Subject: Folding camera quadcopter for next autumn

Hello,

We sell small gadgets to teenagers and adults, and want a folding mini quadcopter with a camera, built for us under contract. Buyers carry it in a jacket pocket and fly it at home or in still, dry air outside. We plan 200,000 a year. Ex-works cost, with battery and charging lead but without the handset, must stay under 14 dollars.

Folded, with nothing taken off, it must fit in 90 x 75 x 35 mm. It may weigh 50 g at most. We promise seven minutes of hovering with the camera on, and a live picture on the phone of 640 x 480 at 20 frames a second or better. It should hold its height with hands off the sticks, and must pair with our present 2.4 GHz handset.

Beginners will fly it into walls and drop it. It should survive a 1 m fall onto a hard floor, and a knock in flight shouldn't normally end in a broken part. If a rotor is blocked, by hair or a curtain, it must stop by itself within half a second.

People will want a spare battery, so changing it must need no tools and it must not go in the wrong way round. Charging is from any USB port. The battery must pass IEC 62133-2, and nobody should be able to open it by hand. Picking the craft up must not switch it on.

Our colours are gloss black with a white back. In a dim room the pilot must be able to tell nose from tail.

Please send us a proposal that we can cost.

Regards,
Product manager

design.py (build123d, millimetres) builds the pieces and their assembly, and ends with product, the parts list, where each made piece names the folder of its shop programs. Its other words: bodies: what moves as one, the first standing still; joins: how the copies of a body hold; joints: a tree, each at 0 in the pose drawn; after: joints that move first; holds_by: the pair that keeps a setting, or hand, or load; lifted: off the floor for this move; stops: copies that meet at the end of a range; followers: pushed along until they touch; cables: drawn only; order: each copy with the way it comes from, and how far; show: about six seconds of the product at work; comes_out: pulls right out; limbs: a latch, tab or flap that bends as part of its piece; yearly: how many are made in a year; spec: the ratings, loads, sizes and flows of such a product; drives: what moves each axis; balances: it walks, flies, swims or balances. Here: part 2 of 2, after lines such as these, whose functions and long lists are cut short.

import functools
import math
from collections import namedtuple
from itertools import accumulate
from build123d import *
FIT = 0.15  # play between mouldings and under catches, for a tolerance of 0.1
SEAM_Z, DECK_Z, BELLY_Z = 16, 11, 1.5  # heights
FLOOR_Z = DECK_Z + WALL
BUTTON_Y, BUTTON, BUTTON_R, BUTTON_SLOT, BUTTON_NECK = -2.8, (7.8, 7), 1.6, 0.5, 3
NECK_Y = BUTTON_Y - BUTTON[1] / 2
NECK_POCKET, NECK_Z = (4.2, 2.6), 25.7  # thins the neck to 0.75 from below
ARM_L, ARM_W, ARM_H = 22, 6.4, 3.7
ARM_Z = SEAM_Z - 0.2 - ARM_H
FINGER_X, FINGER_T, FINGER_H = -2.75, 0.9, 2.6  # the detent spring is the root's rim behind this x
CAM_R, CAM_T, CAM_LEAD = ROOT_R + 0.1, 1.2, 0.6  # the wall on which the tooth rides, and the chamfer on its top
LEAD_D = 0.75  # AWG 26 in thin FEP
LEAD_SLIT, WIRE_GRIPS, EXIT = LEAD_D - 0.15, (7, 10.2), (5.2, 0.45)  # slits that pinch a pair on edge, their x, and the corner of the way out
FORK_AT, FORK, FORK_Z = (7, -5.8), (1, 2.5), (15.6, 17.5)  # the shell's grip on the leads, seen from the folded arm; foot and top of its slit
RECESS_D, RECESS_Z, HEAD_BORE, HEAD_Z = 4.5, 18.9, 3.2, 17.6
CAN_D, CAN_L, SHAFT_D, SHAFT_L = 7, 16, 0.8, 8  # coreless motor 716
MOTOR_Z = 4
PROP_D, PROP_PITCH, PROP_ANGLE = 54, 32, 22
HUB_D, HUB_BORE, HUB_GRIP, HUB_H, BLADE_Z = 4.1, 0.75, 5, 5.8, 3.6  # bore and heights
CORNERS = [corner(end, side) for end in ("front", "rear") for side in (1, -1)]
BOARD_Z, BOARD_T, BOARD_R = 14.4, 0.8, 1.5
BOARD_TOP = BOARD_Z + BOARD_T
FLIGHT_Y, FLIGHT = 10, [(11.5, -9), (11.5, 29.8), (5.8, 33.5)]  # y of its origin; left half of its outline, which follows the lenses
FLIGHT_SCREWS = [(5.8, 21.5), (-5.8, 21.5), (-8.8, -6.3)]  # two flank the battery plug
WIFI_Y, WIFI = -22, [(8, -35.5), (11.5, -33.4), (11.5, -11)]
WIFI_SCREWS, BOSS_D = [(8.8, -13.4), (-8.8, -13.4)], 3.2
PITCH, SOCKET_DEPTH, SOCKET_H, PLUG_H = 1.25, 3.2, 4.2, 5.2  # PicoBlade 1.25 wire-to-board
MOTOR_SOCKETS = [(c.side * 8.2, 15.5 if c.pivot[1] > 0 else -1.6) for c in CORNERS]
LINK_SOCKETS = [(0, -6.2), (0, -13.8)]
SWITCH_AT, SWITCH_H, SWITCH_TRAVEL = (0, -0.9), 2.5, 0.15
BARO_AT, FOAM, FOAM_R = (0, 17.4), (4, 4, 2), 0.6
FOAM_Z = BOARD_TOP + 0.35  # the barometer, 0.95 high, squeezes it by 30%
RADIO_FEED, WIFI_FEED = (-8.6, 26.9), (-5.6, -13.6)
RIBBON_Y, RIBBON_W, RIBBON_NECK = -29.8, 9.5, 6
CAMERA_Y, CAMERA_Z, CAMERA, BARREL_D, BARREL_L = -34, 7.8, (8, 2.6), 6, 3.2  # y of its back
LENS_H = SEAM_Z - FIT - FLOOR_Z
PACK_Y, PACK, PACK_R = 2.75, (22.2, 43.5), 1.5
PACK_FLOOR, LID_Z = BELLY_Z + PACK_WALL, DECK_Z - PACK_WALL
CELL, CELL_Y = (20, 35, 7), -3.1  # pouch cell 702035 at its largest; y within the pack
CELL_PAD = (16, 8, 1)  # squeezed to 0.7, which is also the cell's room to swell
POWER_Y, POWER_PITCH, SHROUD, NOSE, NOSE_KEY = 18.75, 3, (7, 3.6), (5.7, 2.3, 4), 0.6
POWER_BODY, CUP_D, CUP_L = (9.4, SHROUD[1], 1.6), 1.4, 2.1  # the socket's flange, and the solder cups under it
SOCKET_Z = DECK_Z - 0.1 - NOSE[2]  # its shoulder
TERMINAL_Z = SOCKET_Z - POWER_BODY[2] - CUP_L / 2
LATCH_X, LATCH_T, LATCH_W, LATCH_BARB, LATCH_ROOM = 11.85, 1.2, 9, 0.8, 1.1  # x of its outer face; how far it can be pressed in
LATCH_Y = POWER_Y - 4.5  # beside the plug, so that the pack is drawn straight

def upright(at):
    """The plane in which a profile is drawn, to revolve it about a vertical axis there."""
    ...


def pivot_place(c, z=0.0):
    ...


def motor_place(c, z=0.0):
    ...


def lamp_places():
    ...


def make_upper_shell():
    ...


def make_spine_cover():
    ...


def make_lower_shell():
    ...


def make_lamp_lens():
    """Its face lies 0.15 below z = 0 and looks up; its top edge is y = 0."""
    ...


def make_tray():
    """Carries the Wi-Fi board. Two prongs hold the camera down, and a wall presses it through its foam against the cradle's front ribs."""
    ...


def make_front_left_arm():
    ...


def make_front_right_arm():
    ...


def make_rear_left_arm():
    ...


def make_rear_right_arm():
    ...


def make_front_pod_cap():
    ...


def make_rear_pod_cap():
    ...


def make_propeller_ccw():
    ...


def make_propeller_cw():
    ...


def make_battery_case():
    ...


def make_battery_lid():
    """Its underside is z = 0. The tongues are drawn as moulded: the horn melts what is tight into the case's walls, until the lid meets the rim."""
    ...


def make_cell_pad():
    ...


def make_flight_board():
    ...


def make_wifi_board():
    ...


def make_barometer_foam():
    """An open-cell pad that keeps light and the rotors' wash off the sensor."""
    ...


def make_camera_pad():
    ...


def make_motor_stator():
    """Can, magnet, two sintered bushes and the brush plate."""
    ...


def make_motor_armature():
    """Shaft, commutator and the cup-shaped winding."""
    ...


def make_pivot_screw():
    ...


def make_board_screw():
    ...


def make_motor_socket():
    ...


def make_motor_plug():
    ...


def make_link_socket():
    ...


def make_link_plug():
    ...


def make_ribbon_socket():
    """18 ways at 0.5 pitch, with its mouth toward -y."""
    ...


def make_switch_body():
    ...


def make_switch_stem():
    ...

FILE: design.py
def make_camera():
    """Its back is z = 0, and it looks along +z."""
    with BuildPart() as head:
        Box(CAMERA[0], CAMERA[0], CAMERA[1], align=(Align.CENTER, Align.CENTER, Align.MIN))
        with BuildSketch(Plane.XZ):
            r, tip = BARREL_D / 2, sum((CAMERA[1], BARREL_L))
            Polygon((0, 0), (r, 0), (r, tip - 0.3), (r - 0.3, tip), (1.9, tip), (0.9, tip - 0.6), (0.5, tip - 0.42), (0, tip - 0.35), align=None)
        revolve(axis=Axis.Z)
    return head.part


def make_cell():
    """The pouch, with its protection board folded up at the tail end and two terminals."""
    with BuildPart() as cell:
        Box(*CELL, align=(Align.CENTER, Align.CENTER, Align.MIN))
        fillet(cell.edges().filter_by(Axis.Y), 2.6)
        with Locations((0, CELL[1] / 2, CELL[2] / 2)):
            Box(CELL[0] - 2, 1.4, CELL[2] - 2, align=(Align.CENTER, Align.MIN, Align.CENTER))
        with Locations((0, CELL[1] / 2 + 1.4, TERMINAL_Z - PACK_FLOOR)), GridLocations(CELL[0] - 4, 0, 2, 1):
            Box(1, 3.6, 1.6, align=(Align.CENTER, Align.MIN, Align.CENTER))
    return cell.part


def connector_face(play=0.0):
    """The BT2.0 nose; two cut corners key it."""
    with BuildSketch() as face:
        Rectangle(NOSE[0] + 2 * play, NOSE[1] + 2 * play)
        chamfer(face.vertices().group_by(Axis.Y)[-1], NOSE_KEY)
    return face.sketch


def make_battery_socket():
    """Its shoulder is z = 0: the nose stands above it, the flange and two solder cups below."""
    with BuildPart() as housing:
        extrude(connector_face(), NOSE[2])
        chamfer(housing.faces().sort_by(Axis.Z)[-1].edges(), 0.25)
        with Locations((0, 0, NOSE[2])), GridLocations(POWER_PITCH, 0, 2, 1):
            CounterSinkHole(0.53, 0.7, NOSE[2], 90)
        Box(*POWER_BODY, align=(Align.CENTER, Align.CENTER, Align.MAX))
        with Locations((0, 0, -POWER_BODY[2])), GridLocations(POWER_PITCH, 0, 2, 1):
            Cylinder(CUP_D / 2, CUP_L, align=(Align.CENTER, Align.CENTER, Align.MAX))
    return housing.part


def make_battery_plug():
    """The shroud's mouth is z = 0, and its back lies under the board."""
    with BuildPart() as housing:
        with BuildSketch():
            RectangleRounded(*SHROUD, 0.4)
        extrude(amount=BOARD_Z - SOCKET_Z)
        extrude(connector_face(0.08), NOSE[2] + 0.1, mode=Mode.SUBTRACT)
        chamfer(housing.faces().sort_by(Axis.Z)[0].inner_wires()[0].edges(), 0.3)
        for side in (1, -1):
            with BuildSketch(upright((side * POWER_PITCH / 2, 0))):
                Polygon((0, 0.6), (0.2, 0.6), (0.5, 1), (0.5, NOSE[2] + 0.1), (0, NOSE[2] + 0.1), align=None)
            revolve(axis=Axis((side * POWER_PITCH / 2, 0, 0), (0, 0, 1)))
    return housing.part


# ======== Assembly

PROP_Z = MOTOR_Z + CAN_L + SHAFT_L - HUB_GRIP
CW, CCW = ([c for c in CORNERS if c.spin == spin] for spin in (-1, 1))


def prop_place(c):
    return Pos(motor_place(c, PROP_Z + c.lift).position) * Rot(0, 0, 90 - c.side * PROP_ANGLE)


if __name__ == "__main__":
    front_cap, rear_cap, stator, armature = make_front_pod_cap(), make_rear_pod_cap(), make_motor_stator(), make_motor_armature()
    prop_cw, prop_ccw, lens, pivot_screw, board_screw = make_propeller_cw(), make_propeller_ccw(), make_lamp_lens(), make_pivot_screw(), make_board_screw()
    motor_socket, motor_plug, link_socket, link_plug = make_motor_socket(), make_motor_plug(), make_link_socket(), make_link_plug()
    socket_places = [Pos(*at, BOARD_TOP) * Rot(0, 0, 90 - 90 * c.side) for c, at in zip(CORNERS, MOTOR_SOCKETS)]
    lens_up = Pos(0, 0, FLOOR_Z + LENS_H) * Rot(90, 180, 0)
    assembly = Compound(children=[
        Location() * make_lower_shell(),  # Lower shell-1
        Location() * make_upper_shell(),  # Upper shell-1
        Location() * make_spine_cover(),  # Spine cover-1
        *[Pos(*c.pivot, HEAD_Z) * pivot_screw for c in CORNERS],  # Pivot screw
        pivot_place(CORNERS[0], ARM_Z) * make_front_left_arm(),  # Front left arm-1
        pivot_place(CORNERS[1], ARM_Z) * make_front_right_arm(),  # Front right arm-1
        pivot_place(CORNERS[2], ARM_Z) * make_rear_left_arm(),  # Rear left arm-1
        pivot_place(CORNERS[3], ARM_Z) * make_rear_right_arm(),  # Rear right arm-1
        *[motor_place(c) * front_cap for c in CORNERS[:2]],  # Front pod cap
        *[motor_place(c) * rear_cap for c in CORNERS[2:]],  # Rear pod cap
        *[motor_place(c, MOTOR_Z + c.lift) * stator for c in CW],  # Motor stator CW
        *[motor_place(c, MOTOR_Z + c.lift) * armature for c in CW],  # Motor armature CW
        *[motor_place(c, MOTOR_Z + c.lift) * stator for c in CCW],  # Motor stator CCW
        *[motor_place(c, MOTOR_Z + c.lift) * armature for c in CCW],  # Motor armature CCW
        *[prop_place(c) * prop_cw for c in CW],  # Propeller CW
        *[prop_place(c) * prop_ccw for c in CCW],  # Propeller CCW
        *[place * lens_up * lens for place in lamp_places()[:2]],  # Tail lens
        *[place * lens_up * lens for place in lamp_places()[2:]],  # Nose lens
        Pos(0, FLIGHT_Y, BOARD_Z) * make_flight_board(),  # Flight board-1
        *[Pos(*at, BOARD_TOP) * board_screw for at in FLIGHT_SCREWS + WIFI_SCREWS],  # Board screw
        Pos(*BARO_AT, FOAM_Z) * make_barometer_foam(),  # Barometer foam-1
        Pos(*SWITCH_AT, BOARD_TOP) * make_switch_body(),  # Switch body-1
        Pos(*SWITCH_AT, BOARD_TOP) * make_switch_stem(),  # Switch stem-1
        *[place * motor_socket for place in socket_places],  # Motor socket
        *[place * motor_plug for place in socket_places],  # Motor plug
        *[Pos(*at, BOARD_TOP) * link_socket for at in LINK_SOCKETS],  # Link socket
        *[Pos(*at, BOARD_TOP) * link_plug for at in LINK_SOCKETS],  # Link plug
        Pos(0, PACK_Y + POWER_Y, SOCKET_Z) * make_battery_plug(),  # Battery plug-1
        Location() * make_tray(),  # Tray-1
        Pos(0, WIFI_Y, BOARD_Z) * make_wifi_board(),  # Wi-Fi board-1
        Pos(0, RIBBON_Y, BOARD_TOP) * make_ribbon_socket(),  # Ribbon socket-1
        Pos(0, CAMERA_Y, CAMERA_Z) * Rot(90, 0, 0) * make_camera(),  # Camera-1
        Pos(0, CAMERA_Y, CAMERA_Z) * Rot(-90, 0, 0) * make_camera_pad(),  # Camera pad-1
        Pos(0, PACK_Y) * make_battery_case(),  # Battery case-1
        Pos(0, PACK_Y, LID_Z) * make_battery_lid(),  # Battery lid-1
        Pos(0, PACK_Y + CELL_Y, PACK_FLOOR) * make_cell(),  # Cell-1
        Pos(0, PACK_Y + CELL_Y, LID_Z - CELL_PAD[2]) * make_cell_pad(),  # Cell pad-1
        Pos(0, PACK_Y + POWER_Y, SOCKET_Z) * make_battery_socket(),  # Battery socket-1
    ])


# ======== Product

FOLD = {c: f"{c.name} fold" for c in CORNERS}
ARM = {c: f"{c.name.capitalize()} arm-1" for c in CORNERS}
CAP = {c: f"{'Front' if c.lift else 'Rear'} pod cap-{k % 2 + 1}" for k, c in enumerate(CORNERS)}
STATOR, ARMATURE, PROP = ({c: f"{piece} {hand}-{k}" for hand, both in (("CW", CW), ("CCW", CCW)) for k, c in enumerate(both, 1)}
                          for piece in ("Motor stator", "Motor armature", "Propeller"))
UP, DOWN = [0, 0, 1], [0, 0, -1]
BUTTON_SWING = round(math.degrees((SWITCH_TRAVEL + FIT) / (SWITCH_AT[1] - NECK_Y)), 1)
LATCH_SWING, DETENT_SWING = round(math.degrees((LATCH_ROOM - 0.02) / (FLOOR_Z - PACK_FLOOR)), 1), 9.5


def copies(name, count):
    return [f"{name}-{k}" for k in range(1, count + 1)]


def opened(c, end=""):
    """The folds on that side, open; the front arm goes first."""
    return {FOLD[o]: o.swing for o in CORNERS if o.side == c.side and o.name.startswith(end)}


def motor_lead(c, socket_at, k):
    """One of a motor's two leads (k = 1 the upper, -1 the lower): through the cap's duct and the arm's two grips, up past the eye, over the cam,
    round a loop and through the shell's fork to its plug. The loop holds the 6 mm that wind onto the eye as the arm opens."""
    def on(body, x, y, z, way):
        return [body, list((pivot_place(c) * Pos(x, c.hand * y, z)).position), list(Vector(way[0], c.hand * way[1], way[2]).rotate(Axis.Z, c.heading))]

    def inside(x, y, z, way):
        return ["frame", [c.side * x, y, z], [c.side * way[0], way[1], way[2]]]

    link, seat, d, bend, back = f"{c.name} arm", MOTOR_Z + c.lift, k * (LEAD_D / 2 + 0.01), 3 * LEAD_D, (-1, 0, 0)
    plug_x, plug_y, plug_z = abs(socket_at[0]) + k * PITCH / 2, socket_at[1], BOARD_TOP + PLUG_H
    rise_x, grip_z, fork_z = ARM_L - 3.8 - bend, ARM_Z + 1.2, FORK_Z[0] + LEAD_D + 0.02
    if c.lift:
        way_in = [inside(11.8 + d / 2, -16, 16.9 + d, (-0.6, 1, 0.15)), inside(plug_x, plug_y - 3 * bend, plug_z - bend - 0.2, (0, 1, 0.1))]
    else:
        way_in = [inside(12.9, 16.6, 16.5 + d, (-0.5, -1, 0.05)), inside(11.3 + d / 2, 13.2, 17.2 + d, (-0.55, -1, 0.45))]
    return {"d": LEAD_D, "finish": f"{(('white', 'black') if c.spin > 0 else ('red', 'blue'))[k > 0]} plastic", "through": [
        on(link, ARM_L - 2, d, seat, (-0.6, 0, -0.8)), on(link, ARM_L - 3.8, d, seat - 0.9, back), on(link, rise_x, d, seat - 0.9 + bend, UP),
        on(link, rise_x, d, grip_z - bend, UP), on(link, rise_x - bend, d, grip_z, back), on(link, WIRE_GRIPS[1] + 2, 0.7 * d, grip_z + 0.7 * d, (-1, -0.7 * d, 0.7 * d)),
        on(link, WIRE_GRIPS[1] + 0.5, 0, grip_z + d, back), on(link, WIRE_GRIPS[0] - 0.5, 0, grip_z + d, back), on(link, 3.2, -1.7, ARM_Z + 2.5 + d, (-0.7, -0.7, 0.5)),
        on("frame", -0.8, -5.8, ARM_Z + 4.1 + d, (-0.3, -1, 0.2)), on("frame", 2, -8.6, fork_z + 0.6 + d, (1, 0.25, 0)),
        on("frame", FORK_AT[0] - 0.6, FORK_AT[1], fork_z + d, (1, 0, 0)), on("frame", FORK_AT[0] + 0.6, FORK_AT[1], fork_z + d, (1, 0, 0)), *way_in,
        inside(plug_x, plug_y - 2 * bend, plug_z, UP), inside(plug_x, plug_y - bend, plug_z + bend, (0, 1, 0)), inside(plug_x, plug_y, plug_z, DOWN)]}


def moulded(folder, material, finish):
    return {"folder": folder, "material": material, "finish": finish}


def bought(name, finish, grams, material="PA6"):
    return {"bought": name, "finish": finish, "grams": grams, "material": material}


BLACK = "#1c1c1e plastic"
MOTOR = "coreless brushed motor 716, 3.7 V 48000 rpm, 2.2 A stalled, AWG 26 leads, {}"
SWITCH = "tact switch 4.2 x 3.2 x 2.5, 0.15 travel, 1.6 N"

product = {
    "name": "Folding mini camera quadcopter",
    "yearly": 200000,
    "pieces": {
        "Lower shell": moulded("lower_shell", "ABS", BLACK),
        "Upper shell": moulded("upper_shell", "ABS", BLACK),
        "Spine cover": moulded("spine_cover", "ABS", "white plastic"),
        **{f"{c.name.capitalize()} arm": moulded(f"{c.name} arm".replace(" ", "_"), "PA6", BLACK) for c in CORNERS},
        "Front pod cap": moulded("front_pod_cap", "PA6", BLACK),
        "Rear pod cap": moulded("rear_pod_cap", "PA6", BLACK),
        "Propeller CW": moulded("propeller_cw", "PP", BLACK),
        "Propeller CCW": moulded("propeller_ccw", "PP", BLACK),
        "Tail lens": moulded("lamp_lens", "PC", "red plastic"),
        "Nose lens": moulded("lamp_lens", "PC", "clear"),
        "Tray": moulded("tray", "ABS", BLACK),
        "Battery case": moulded("battery_case", "PP V0", BLACK),
        "Battery lid": moulded("battery_lid", "PP V0", BLACK),
        "Flight board": {"folder": "flight_board", "material": "FR4"},
        "Wi-Fi board": {"folder": "wifi_board", "material": "FR4"},
        "Barometer foam": {"folder": "barometer_foam", "material": "foam", "finish": "dark grey foam"},
        "Cell pad": {"folder": "cell_pad", "material": "foam", "finish": "dark grey foam"},
        "Camera pad": {"folder": "camera_pad", "material": "foam", "finish": "dark grey foam"},
        "Pivot screw": {"bought": "TAPPING 1.4x5", "finish": "blackened steel"},
        "Board screw": {"bought": "TAPPING 1.4x4"},
        **{f"Motor {part} {hand}": bought(MOTOR.format(hand), finish, grams, "steel")
           for hand in ("CW", "CCW") for part, finish, grams in (("stator", "nickel", 2.5), ("armature", "steel", 0.4))},
        "Camera": bought("camera module OV3660 with JPEG encoder and core regulator, run at 640 x 480, 2.8 V, with an 18-way ribbon", "black plastic", 0.45),
        "Cell": bought("lithium-polymer cell 702035, 3.7 V 360 mAh 25C, in its shrink wrap, with protection board and thermistor", "aluminium", 9.8, "aluminium"),
        "Battery socket": bought("battery connector, BT2.0 keyed socket with solder cups, 2 poles, 9 A", "white plastic", 0.2),
        "Battery plug": bought("battery connector, BT2.0 shrouded board plug, 2 poles, 9 A", "white plastic", 0.25),
        "Motor socket": bought("PicoBlade 53047-0210 socket, 2 poles, 2.5 A on AWG 26", "ivory plastic", 0.06),
        "Motor plug": bought("PicoBlade 51021-0200 plug, 2 poles, 2.5 A on AWG 26", "white plastic", 0.04),
        "Link socket": bought("PicoBlade 53047-0310 socket, 3 poles, 2 A", "ivory plastic", 0.08),
        "Link plug": bought("PicoBlade 51021-0300 plug, 3 poles, 2 A", "white plastic", 0.05),
        "Ribbon socket": bought("FPC socket FH12-18S-0.5SH", "ivory plastic", 0.2),
        "Switch body": bought(SWITCH, "steel", 0.04),
        "Switch stem": bought(SWITCH, "black plastic", 0.01),
    },
    "bodies": {
        "frame": ["Lower shell-1"],
        **{f"{c.name} arm": [ARM[c], CAP[c], STATOR[c]] for c in CORNERS},
        **{f"{c.name} propeller": [ARMATURE[c], PROP[c]] for c in CORNERS},
        "battery pack": ["Battery case-1", "Battery lid-1", "Cell-1", "Cell pad-1", "Battery socket-1"],
        "switch stem": ["Switch stem-1"],
    },
    "joins": [
        ["Spine cover-1", "Upper shell-1", "snap"],
        *[[STATOR[c], ARM[c], "press"] for c in CORNERS],
        *[[CAP[c], ARM[c], "snap"] for c in CORNERS],
        *[[PROP[c], ARMATURE[c], "press"] for c in CORNERS],  # the soft hub yields to the smooth shaft; a crash may pull it off
        *[[copy, "Flight board-1", "solder"] for copy in (*copies("Motor socket", 4), "Link socket-1", "Switch body-1", "Battery plug-1")],
        *[[copy, "Wi-Fi board-1", "solder"] for copy in ("Link socket-2", "Ribbon socket-1")],
        # The plugs are held by their contacts and friction ramps, and are pulled by hand
        *[[f"{kind} plug-{k}", f"{kind} socket-{k}", "press"] for kind, count in (("Motor", 4), ("Link", 2)) for k in range(1, count + 1)],
        ["Barometer foam-1", "Spine cover-1", "glue"],  # self-adhesive
        ["Battery lid-1", "Battery case-1", "weld"],  # ultrasonic
        ["Cell pad-1", "Cell-1", "glue"],  # self-adhesive
        ["Camera pad-1", "Camera-1", "glue"],  # self-adhesive
    ],
    "joints": [
        # Each fold is held by its arm's detent finger on the shell's cam. A rear arm can also go first, if the blades are turned aside
        *[{"name": FOLD[c], "type": "hinge", "on": "frame", "moves": f"{c.name} arm", "at": [*c.pivot, ARM_Z], "axis": [0, 0, c.hand], "range": [0, c.swing],
           "holds_by": [ARM[c], "Lower shell-1"], **({} if c.lift else {"after": opened(c, "front")})} for c in CORNERS],
        *[{"name": f"{c.name} rotor", "type": "hinge", "on": f"{c.name} arm", "moves": f"{c.name} propeller", "at": list(motor_place(c, PROP_Z + c.lift).position),
           "axis": [0, 0, c.spin], "after": opened(c)} for c in CORNERS],
        # Both latches hold the pack, and both are pinched to draw it
        {"name": "battery", "type": "slide", "on": "frame", "moves": "battery pack", "at": [0, PACK_Y + LATCH_Y, DECK_Z], "axis": DOWN, "range": [0, 12], "comes_out": True,
         "lifted": True, "holds_by": ["left latch", "Lower shell-1"], "after": {**{FOLD[c]: c.swing for c in CORNERS},
                                                                                 "left latch": LATCH_SWING, "right latch": LATCH_SWING}},
        {"name": "switch", "type": "slide", "on": "frame", "moves": "switch stem", "at": [*SWITCH_AT, BOARD_TOP], "axis": DOWN, "range": [0, SWITCH_TRAVEL]},
    ],
    "stops": [{"joint": FOLD[c], "at": at, "between": [ARM[c], "Lower shell-1"]} for c in CORNERS for at in (0, c.swing)],
    # Each of these bends along its length, not about one line, and the detent fingers are drawn at rest
    "limbs": [
        {"name": "power button", "of": "Spine cover-1", "at": [0, NECK_Y, NECK_Z + 0.3], "axis": [-1, 0, 0], "range": [0, BUTTON_SWING],
         "box": [[0.48 - BUTTON[0] / 2, NECK_Y + 0.48, BOARD_TOP], [BUTTON[0] / 2 - 0.48, NECK_Y + BUTTON[1] - 0.48, 27]]},
        *[{"name": f"{name} latch", "of": "Battery case-1", "at": [side * (LATCH_X - LATCH_T / 2), PACK_Y + LATCH_Y, PACK_FLOOR], "axis": [0, -side, 0], "range": [0, LATCH_SWING],
           "box": [[min(side * 10.2, side * 13), LATCH_Y - LATCH_W / 2 - 0.3, PACK_FLOOR + 0.3],
                   [max(side * 10.2, side * 13), LATCH_Y + LATCH_W / 2 + 0.3, BOARD_Z]]}
          for name, side in (("left", 1), ("right", -1))],
        *[{"name": f"{c.name} detent", "of": ARM[c], "at": list((pivot_place(c, ARM_Z) * Pos(FINGER_X, c.hand * 3.1, ARM_H / 2)).position),
           "axis": [0, 0, c.hand], "range": [0, DETENT_SWING], "box": [[-CAM_R - 1, -4, -0.1], [FINGER_X - 0.02, 4, ARM_H + 0.1]]} for c in CORNERS],
    ],
    "followers": [
        {"joint": "switch", "between": ["Switch stem-1", "power button"], "toward": -1},
        *[{"joint": f"{c.name} detent", "between": [f"{c.name} detent", "Lower shell-1"], "toward": -1} for c in CORNERS],
    ],
    # Direct drive, worked out from motor and blade: 1.5 mN m stalled; at full throttle 0.8 mN m, 21,000 rpm and 18 g of thrust; 16,000 rpm hovering
    "drives": [{"joint": f"{c.name} rotor", "by": [STATOR[c], ARMATURE[c]], "rated": 0.0007, "peak": 0.0015, "speed": 21000 * 6} for c in CORNERS],
    "balances": True,
    # Rails. VBAT: the cell, 3.7 V, 9 A at most, through two leads and the 9 A battery connector to the flight board.
    #   The pack is charged outside the craft through the same socket, by a stock USB lead that holds the charging chip.
    #   VSW: VBAT behind the power latch, 0.35 A; it reaches the Wi-Fi board by the three-wire link, with ground and the serial line.
    #   +3V3: a regulator on each board, 30 mA and 0.2 A. +2V8: a regulator on the Wi-Fi board, 0.1 A, to the camera by its ribbon.
    #   VMOT: VBAT behind one transistor, 10 A and at most 10 milliohms, which opens whenever the motors' own gates are dropped.
    # Each motor (0.7 A hovering, 1.2 A at full thrust, 2.2 A stalled) hangs on VMOT by two AWG 26 leads and a 2.5 A plug, and is switched by a CSD17313Q2 (5 A).
    #   The two motors of a side return through a shunt that the controller reads; a blocked rotor drops all gates within 0.3 s.
    # The inertial sensor and the barometer sit on the flight board's I2C bus.
    # The button is also the stop: it pulls the controller's reset low, so every gate falls and the latch opens, whatever the program does.
    # The camera sends JPEG frames of about 30 kB: 25 a second are 6 Mbit/s of the 20 that the Wi-Fi processor can send.
    "cables": [
        *[motor_lead(c, at, k) for c, at in zip(CORNERS, MOTOR_SOCKETS) for k in (1, -1)],
        *[{"d": 0.6, "finish": f"{colour} plastic", "through": [
            ["frame", [k * PITCH, LINK_SOCKETS[0][1], BOARD_TOP + PLUG_H], UP],
            ["frame", [k * PITCH, LINK_SOCKETS[0][1] - 1.9, BOARD_TOP + PLUG_H + 1.9], [0, -1, 0]],
            ["frame", [k * PITCH, LINK_SOCKETS[1][1] + 1.9, BOARD_TOP + PLUG_H + 1.9], [0, -1, 0]],
            ["frame", [k * PITCH, LINK_SOCKETS[1][1], BOARD_TOP + PLUG_H], DOWN]]} for k, colour in ((-1, "red"), (0, "black"), (1, "yellow"))],
        # The camera's flat ribbon loops round the board's front edge, and has 5 mm of straight run to its socket; given by its thickness
        {"d": 0.2, "finish": "amber plastic", "through": [
            ["frame", [0, CAMERA_Y - 0.5, CAMERA_Z + CAMERA[0] / 2], UP], ["frame", [0, CAMERA_Y - 1.5, BOARD_TOP - 2.4], [0, -1, 0]],
            ["frame", [0, CAMERA_Y - 3.8, BOARD_TOP - 2.4], [0, -1, 0]], ["frame", [0, CAMERA_Y - 5.4, BOARD_TOP - 0.8], UP],
            ["frame", [0, CAMERA_Y - 3.8, BOARD_TOP + 0.8], [0, 1, 0]], ["frame", [0, RIBBON_Y, BOARD_TOP + 0.8], [0, 1, 0]]]},
        *[{"d": 1.3, "finish": f"{colour} plastic", "through": [  # AWG 22 in FEP, from the cell's terminals to the socket's cups
            ["battery pack", [side * x, PACK_Y + POWER_Y, TERMINAL_Z], [-side, 0, 0]] for x in (CELL[0] / 2 - 2.5, (POWER_PITCH + CUP_D) / 2)]}
          for side, colour in ((-1, "red"), (1, "black"))],
        {"d": 0.6, "finish": "white plastic", "through": [  # quarter-wave antenna of the radio
            ["frame", [*RADIO_FEED, BOARD_TOP], UP], ["frame", [-6.4, 26.6, 17.5], [1, -0.25, 0.2]], ["frame", [-3, 22.5, 19.5], [0.25, -1, 0.3]],
            ["frame", [-2.8, 14, 21.5], [0, -1, 0]], ["frame", [-2.8, 2.5, 21.5], [0, -1, 0]]]},
        {"d": 0.6, "finish": "white plastic", "through": [  # and of the Wi-Fi board
            ["frame", [*WIFI_FEED, BOARD_TOP], UP], ["frame", [-5.4, -17, 19], [0, -1, 0.2]], ["frame", [-4.5, -24, 20], [0.2, -1, 0]],
            ["frame", [0, -28, 20], [1, 0, 0]], ["frame", [4.5, -24, 20], [0, 1, 0]], ["frame", [4.5, -18, 20], [0, 1, 0]]]},
    ],
    "order": [
        {"put": ["Lower shell-1"]},
        {"put": copies("Tail lens", 2) + copies("Nose lens", 2), "from": UP, "travel": 8},
        {"group": "camera", "steps": [{"put": ["Camera-1"]}, {"put": ["Camera pad-1"], "from": [0, 1, 0], "travel": 4}]},
        {"put": ["@camera"], "path": [[0, BARREL_L + 0.4, 0], [0, 0, 15]]},
        {"group": "flight board", "steps": [
            {"put": ["Flight board-1"]},
            {"put": ["Switch body-1", "Switch stem-1"], "from": UP, "travel": 5},
            {"put": [*copies("Motor socket", 4), "Link socket-1"], "from": UP, "travel": 6},
            {"put": ["Battery plug-1"], "from": DOWN, "travel": 10}]},
        {"put": ["@flight board"], "from": UP, "travel": 12},
        {"put": copies("Board screw", 3), "from": UP, "travel": 10},
        {"put": ["Tray-1"], "from": UP, "travel": 12},
        {"group": "Wi-Fi board", "steps": [{"put": ["Wi-Fi board-1"]}, {"put": ["Link socket-2", "Ribbon socket-1"], "from": UP, "travel": 6}]},
        {"put": ["@Wi-Fi board"], "from": UP, "travel": 8},
        {"put": copies("Board screw", 5)[3:], "from": UP, "travel": 10},
        *[step for c in CORNERS for step in (
            {"group": f"{c.name} arm", "steps": [
                {"put": [ARM[c]]}, {"put": [STATOR[c], ARMATURE[c]], "from": DOWN, "travel": 22}, {"put": [CAP[c]], "from": DOWN, "travel": 16}]},
            {"put": [f"@{c.name} arm"], "from": UP, "travel": 30})],
        # The leads are pressed into their forks, and the ribbon is locked in its socket, as the plugs go in
        {"put": copies("Motor plug", 4) + copies("Link plug", 2), "from": UP, "travel": 8},
        {"group": "top", "steps": [
            {"put": ["Upper shell-1"]}, {"put": ["Spine cover-1"], "from": UP, "travel": 12}, {"put": ["Barometer foam-1"], "from": DOWN, "travel": 8}]},
        {"put": ["@top"], "from": UP, "travel": 18},
        {"put": copies("Pivot screw", 4), "from": UP, "travel": 10},
        {"put": [PROP[c] for c in CORNERS[2:]], "from": UP, "travel": 10},
        {"put": [PROP[c] for c in CORNERS[:2]], "from": UP, "travel": 10},
        {"group": "battery pack", "steps": [
            {"put": ["Battery case-1"]}, {"put": ["Cell-1"], "from": UP, "travel": 12}, {"put": ["Battery socket-1"], "from": UP, "travel": 10},
            {"put": ["Cell pad-1"], "from": UP, "travel": 4}, {"put": ["Battery lid-1"], "from": UP, "travel": 6}]},
        {"put": ["@battery pack"], "from": DOWN, "travel": 15},
    ],
    "show": [
        {"move": {FOLD[c]: c.swing for c in CORNERS[:2]}, "seconds": 1},
        {"move": {FOLD[c]: c.swing for c in CORNERS[2:]}, "seconds": 1},
        {"move": {"power button": BUTTON_SWING}, "seconds": 0.3},
        {"move": {"power button": 0}, "seconds": 0.3},
        {"light": True, "seconds": 0.3},
        {"move": {f"{c.name} rotor": 2160 for c in CORNERS}, "seconds": 3.1, "steady": True},
    ],
    "spec": {"grams": 40, "size": [80, 66, None], "volts": 3.7, "watts": 9, "run_hours": 0.12},
}
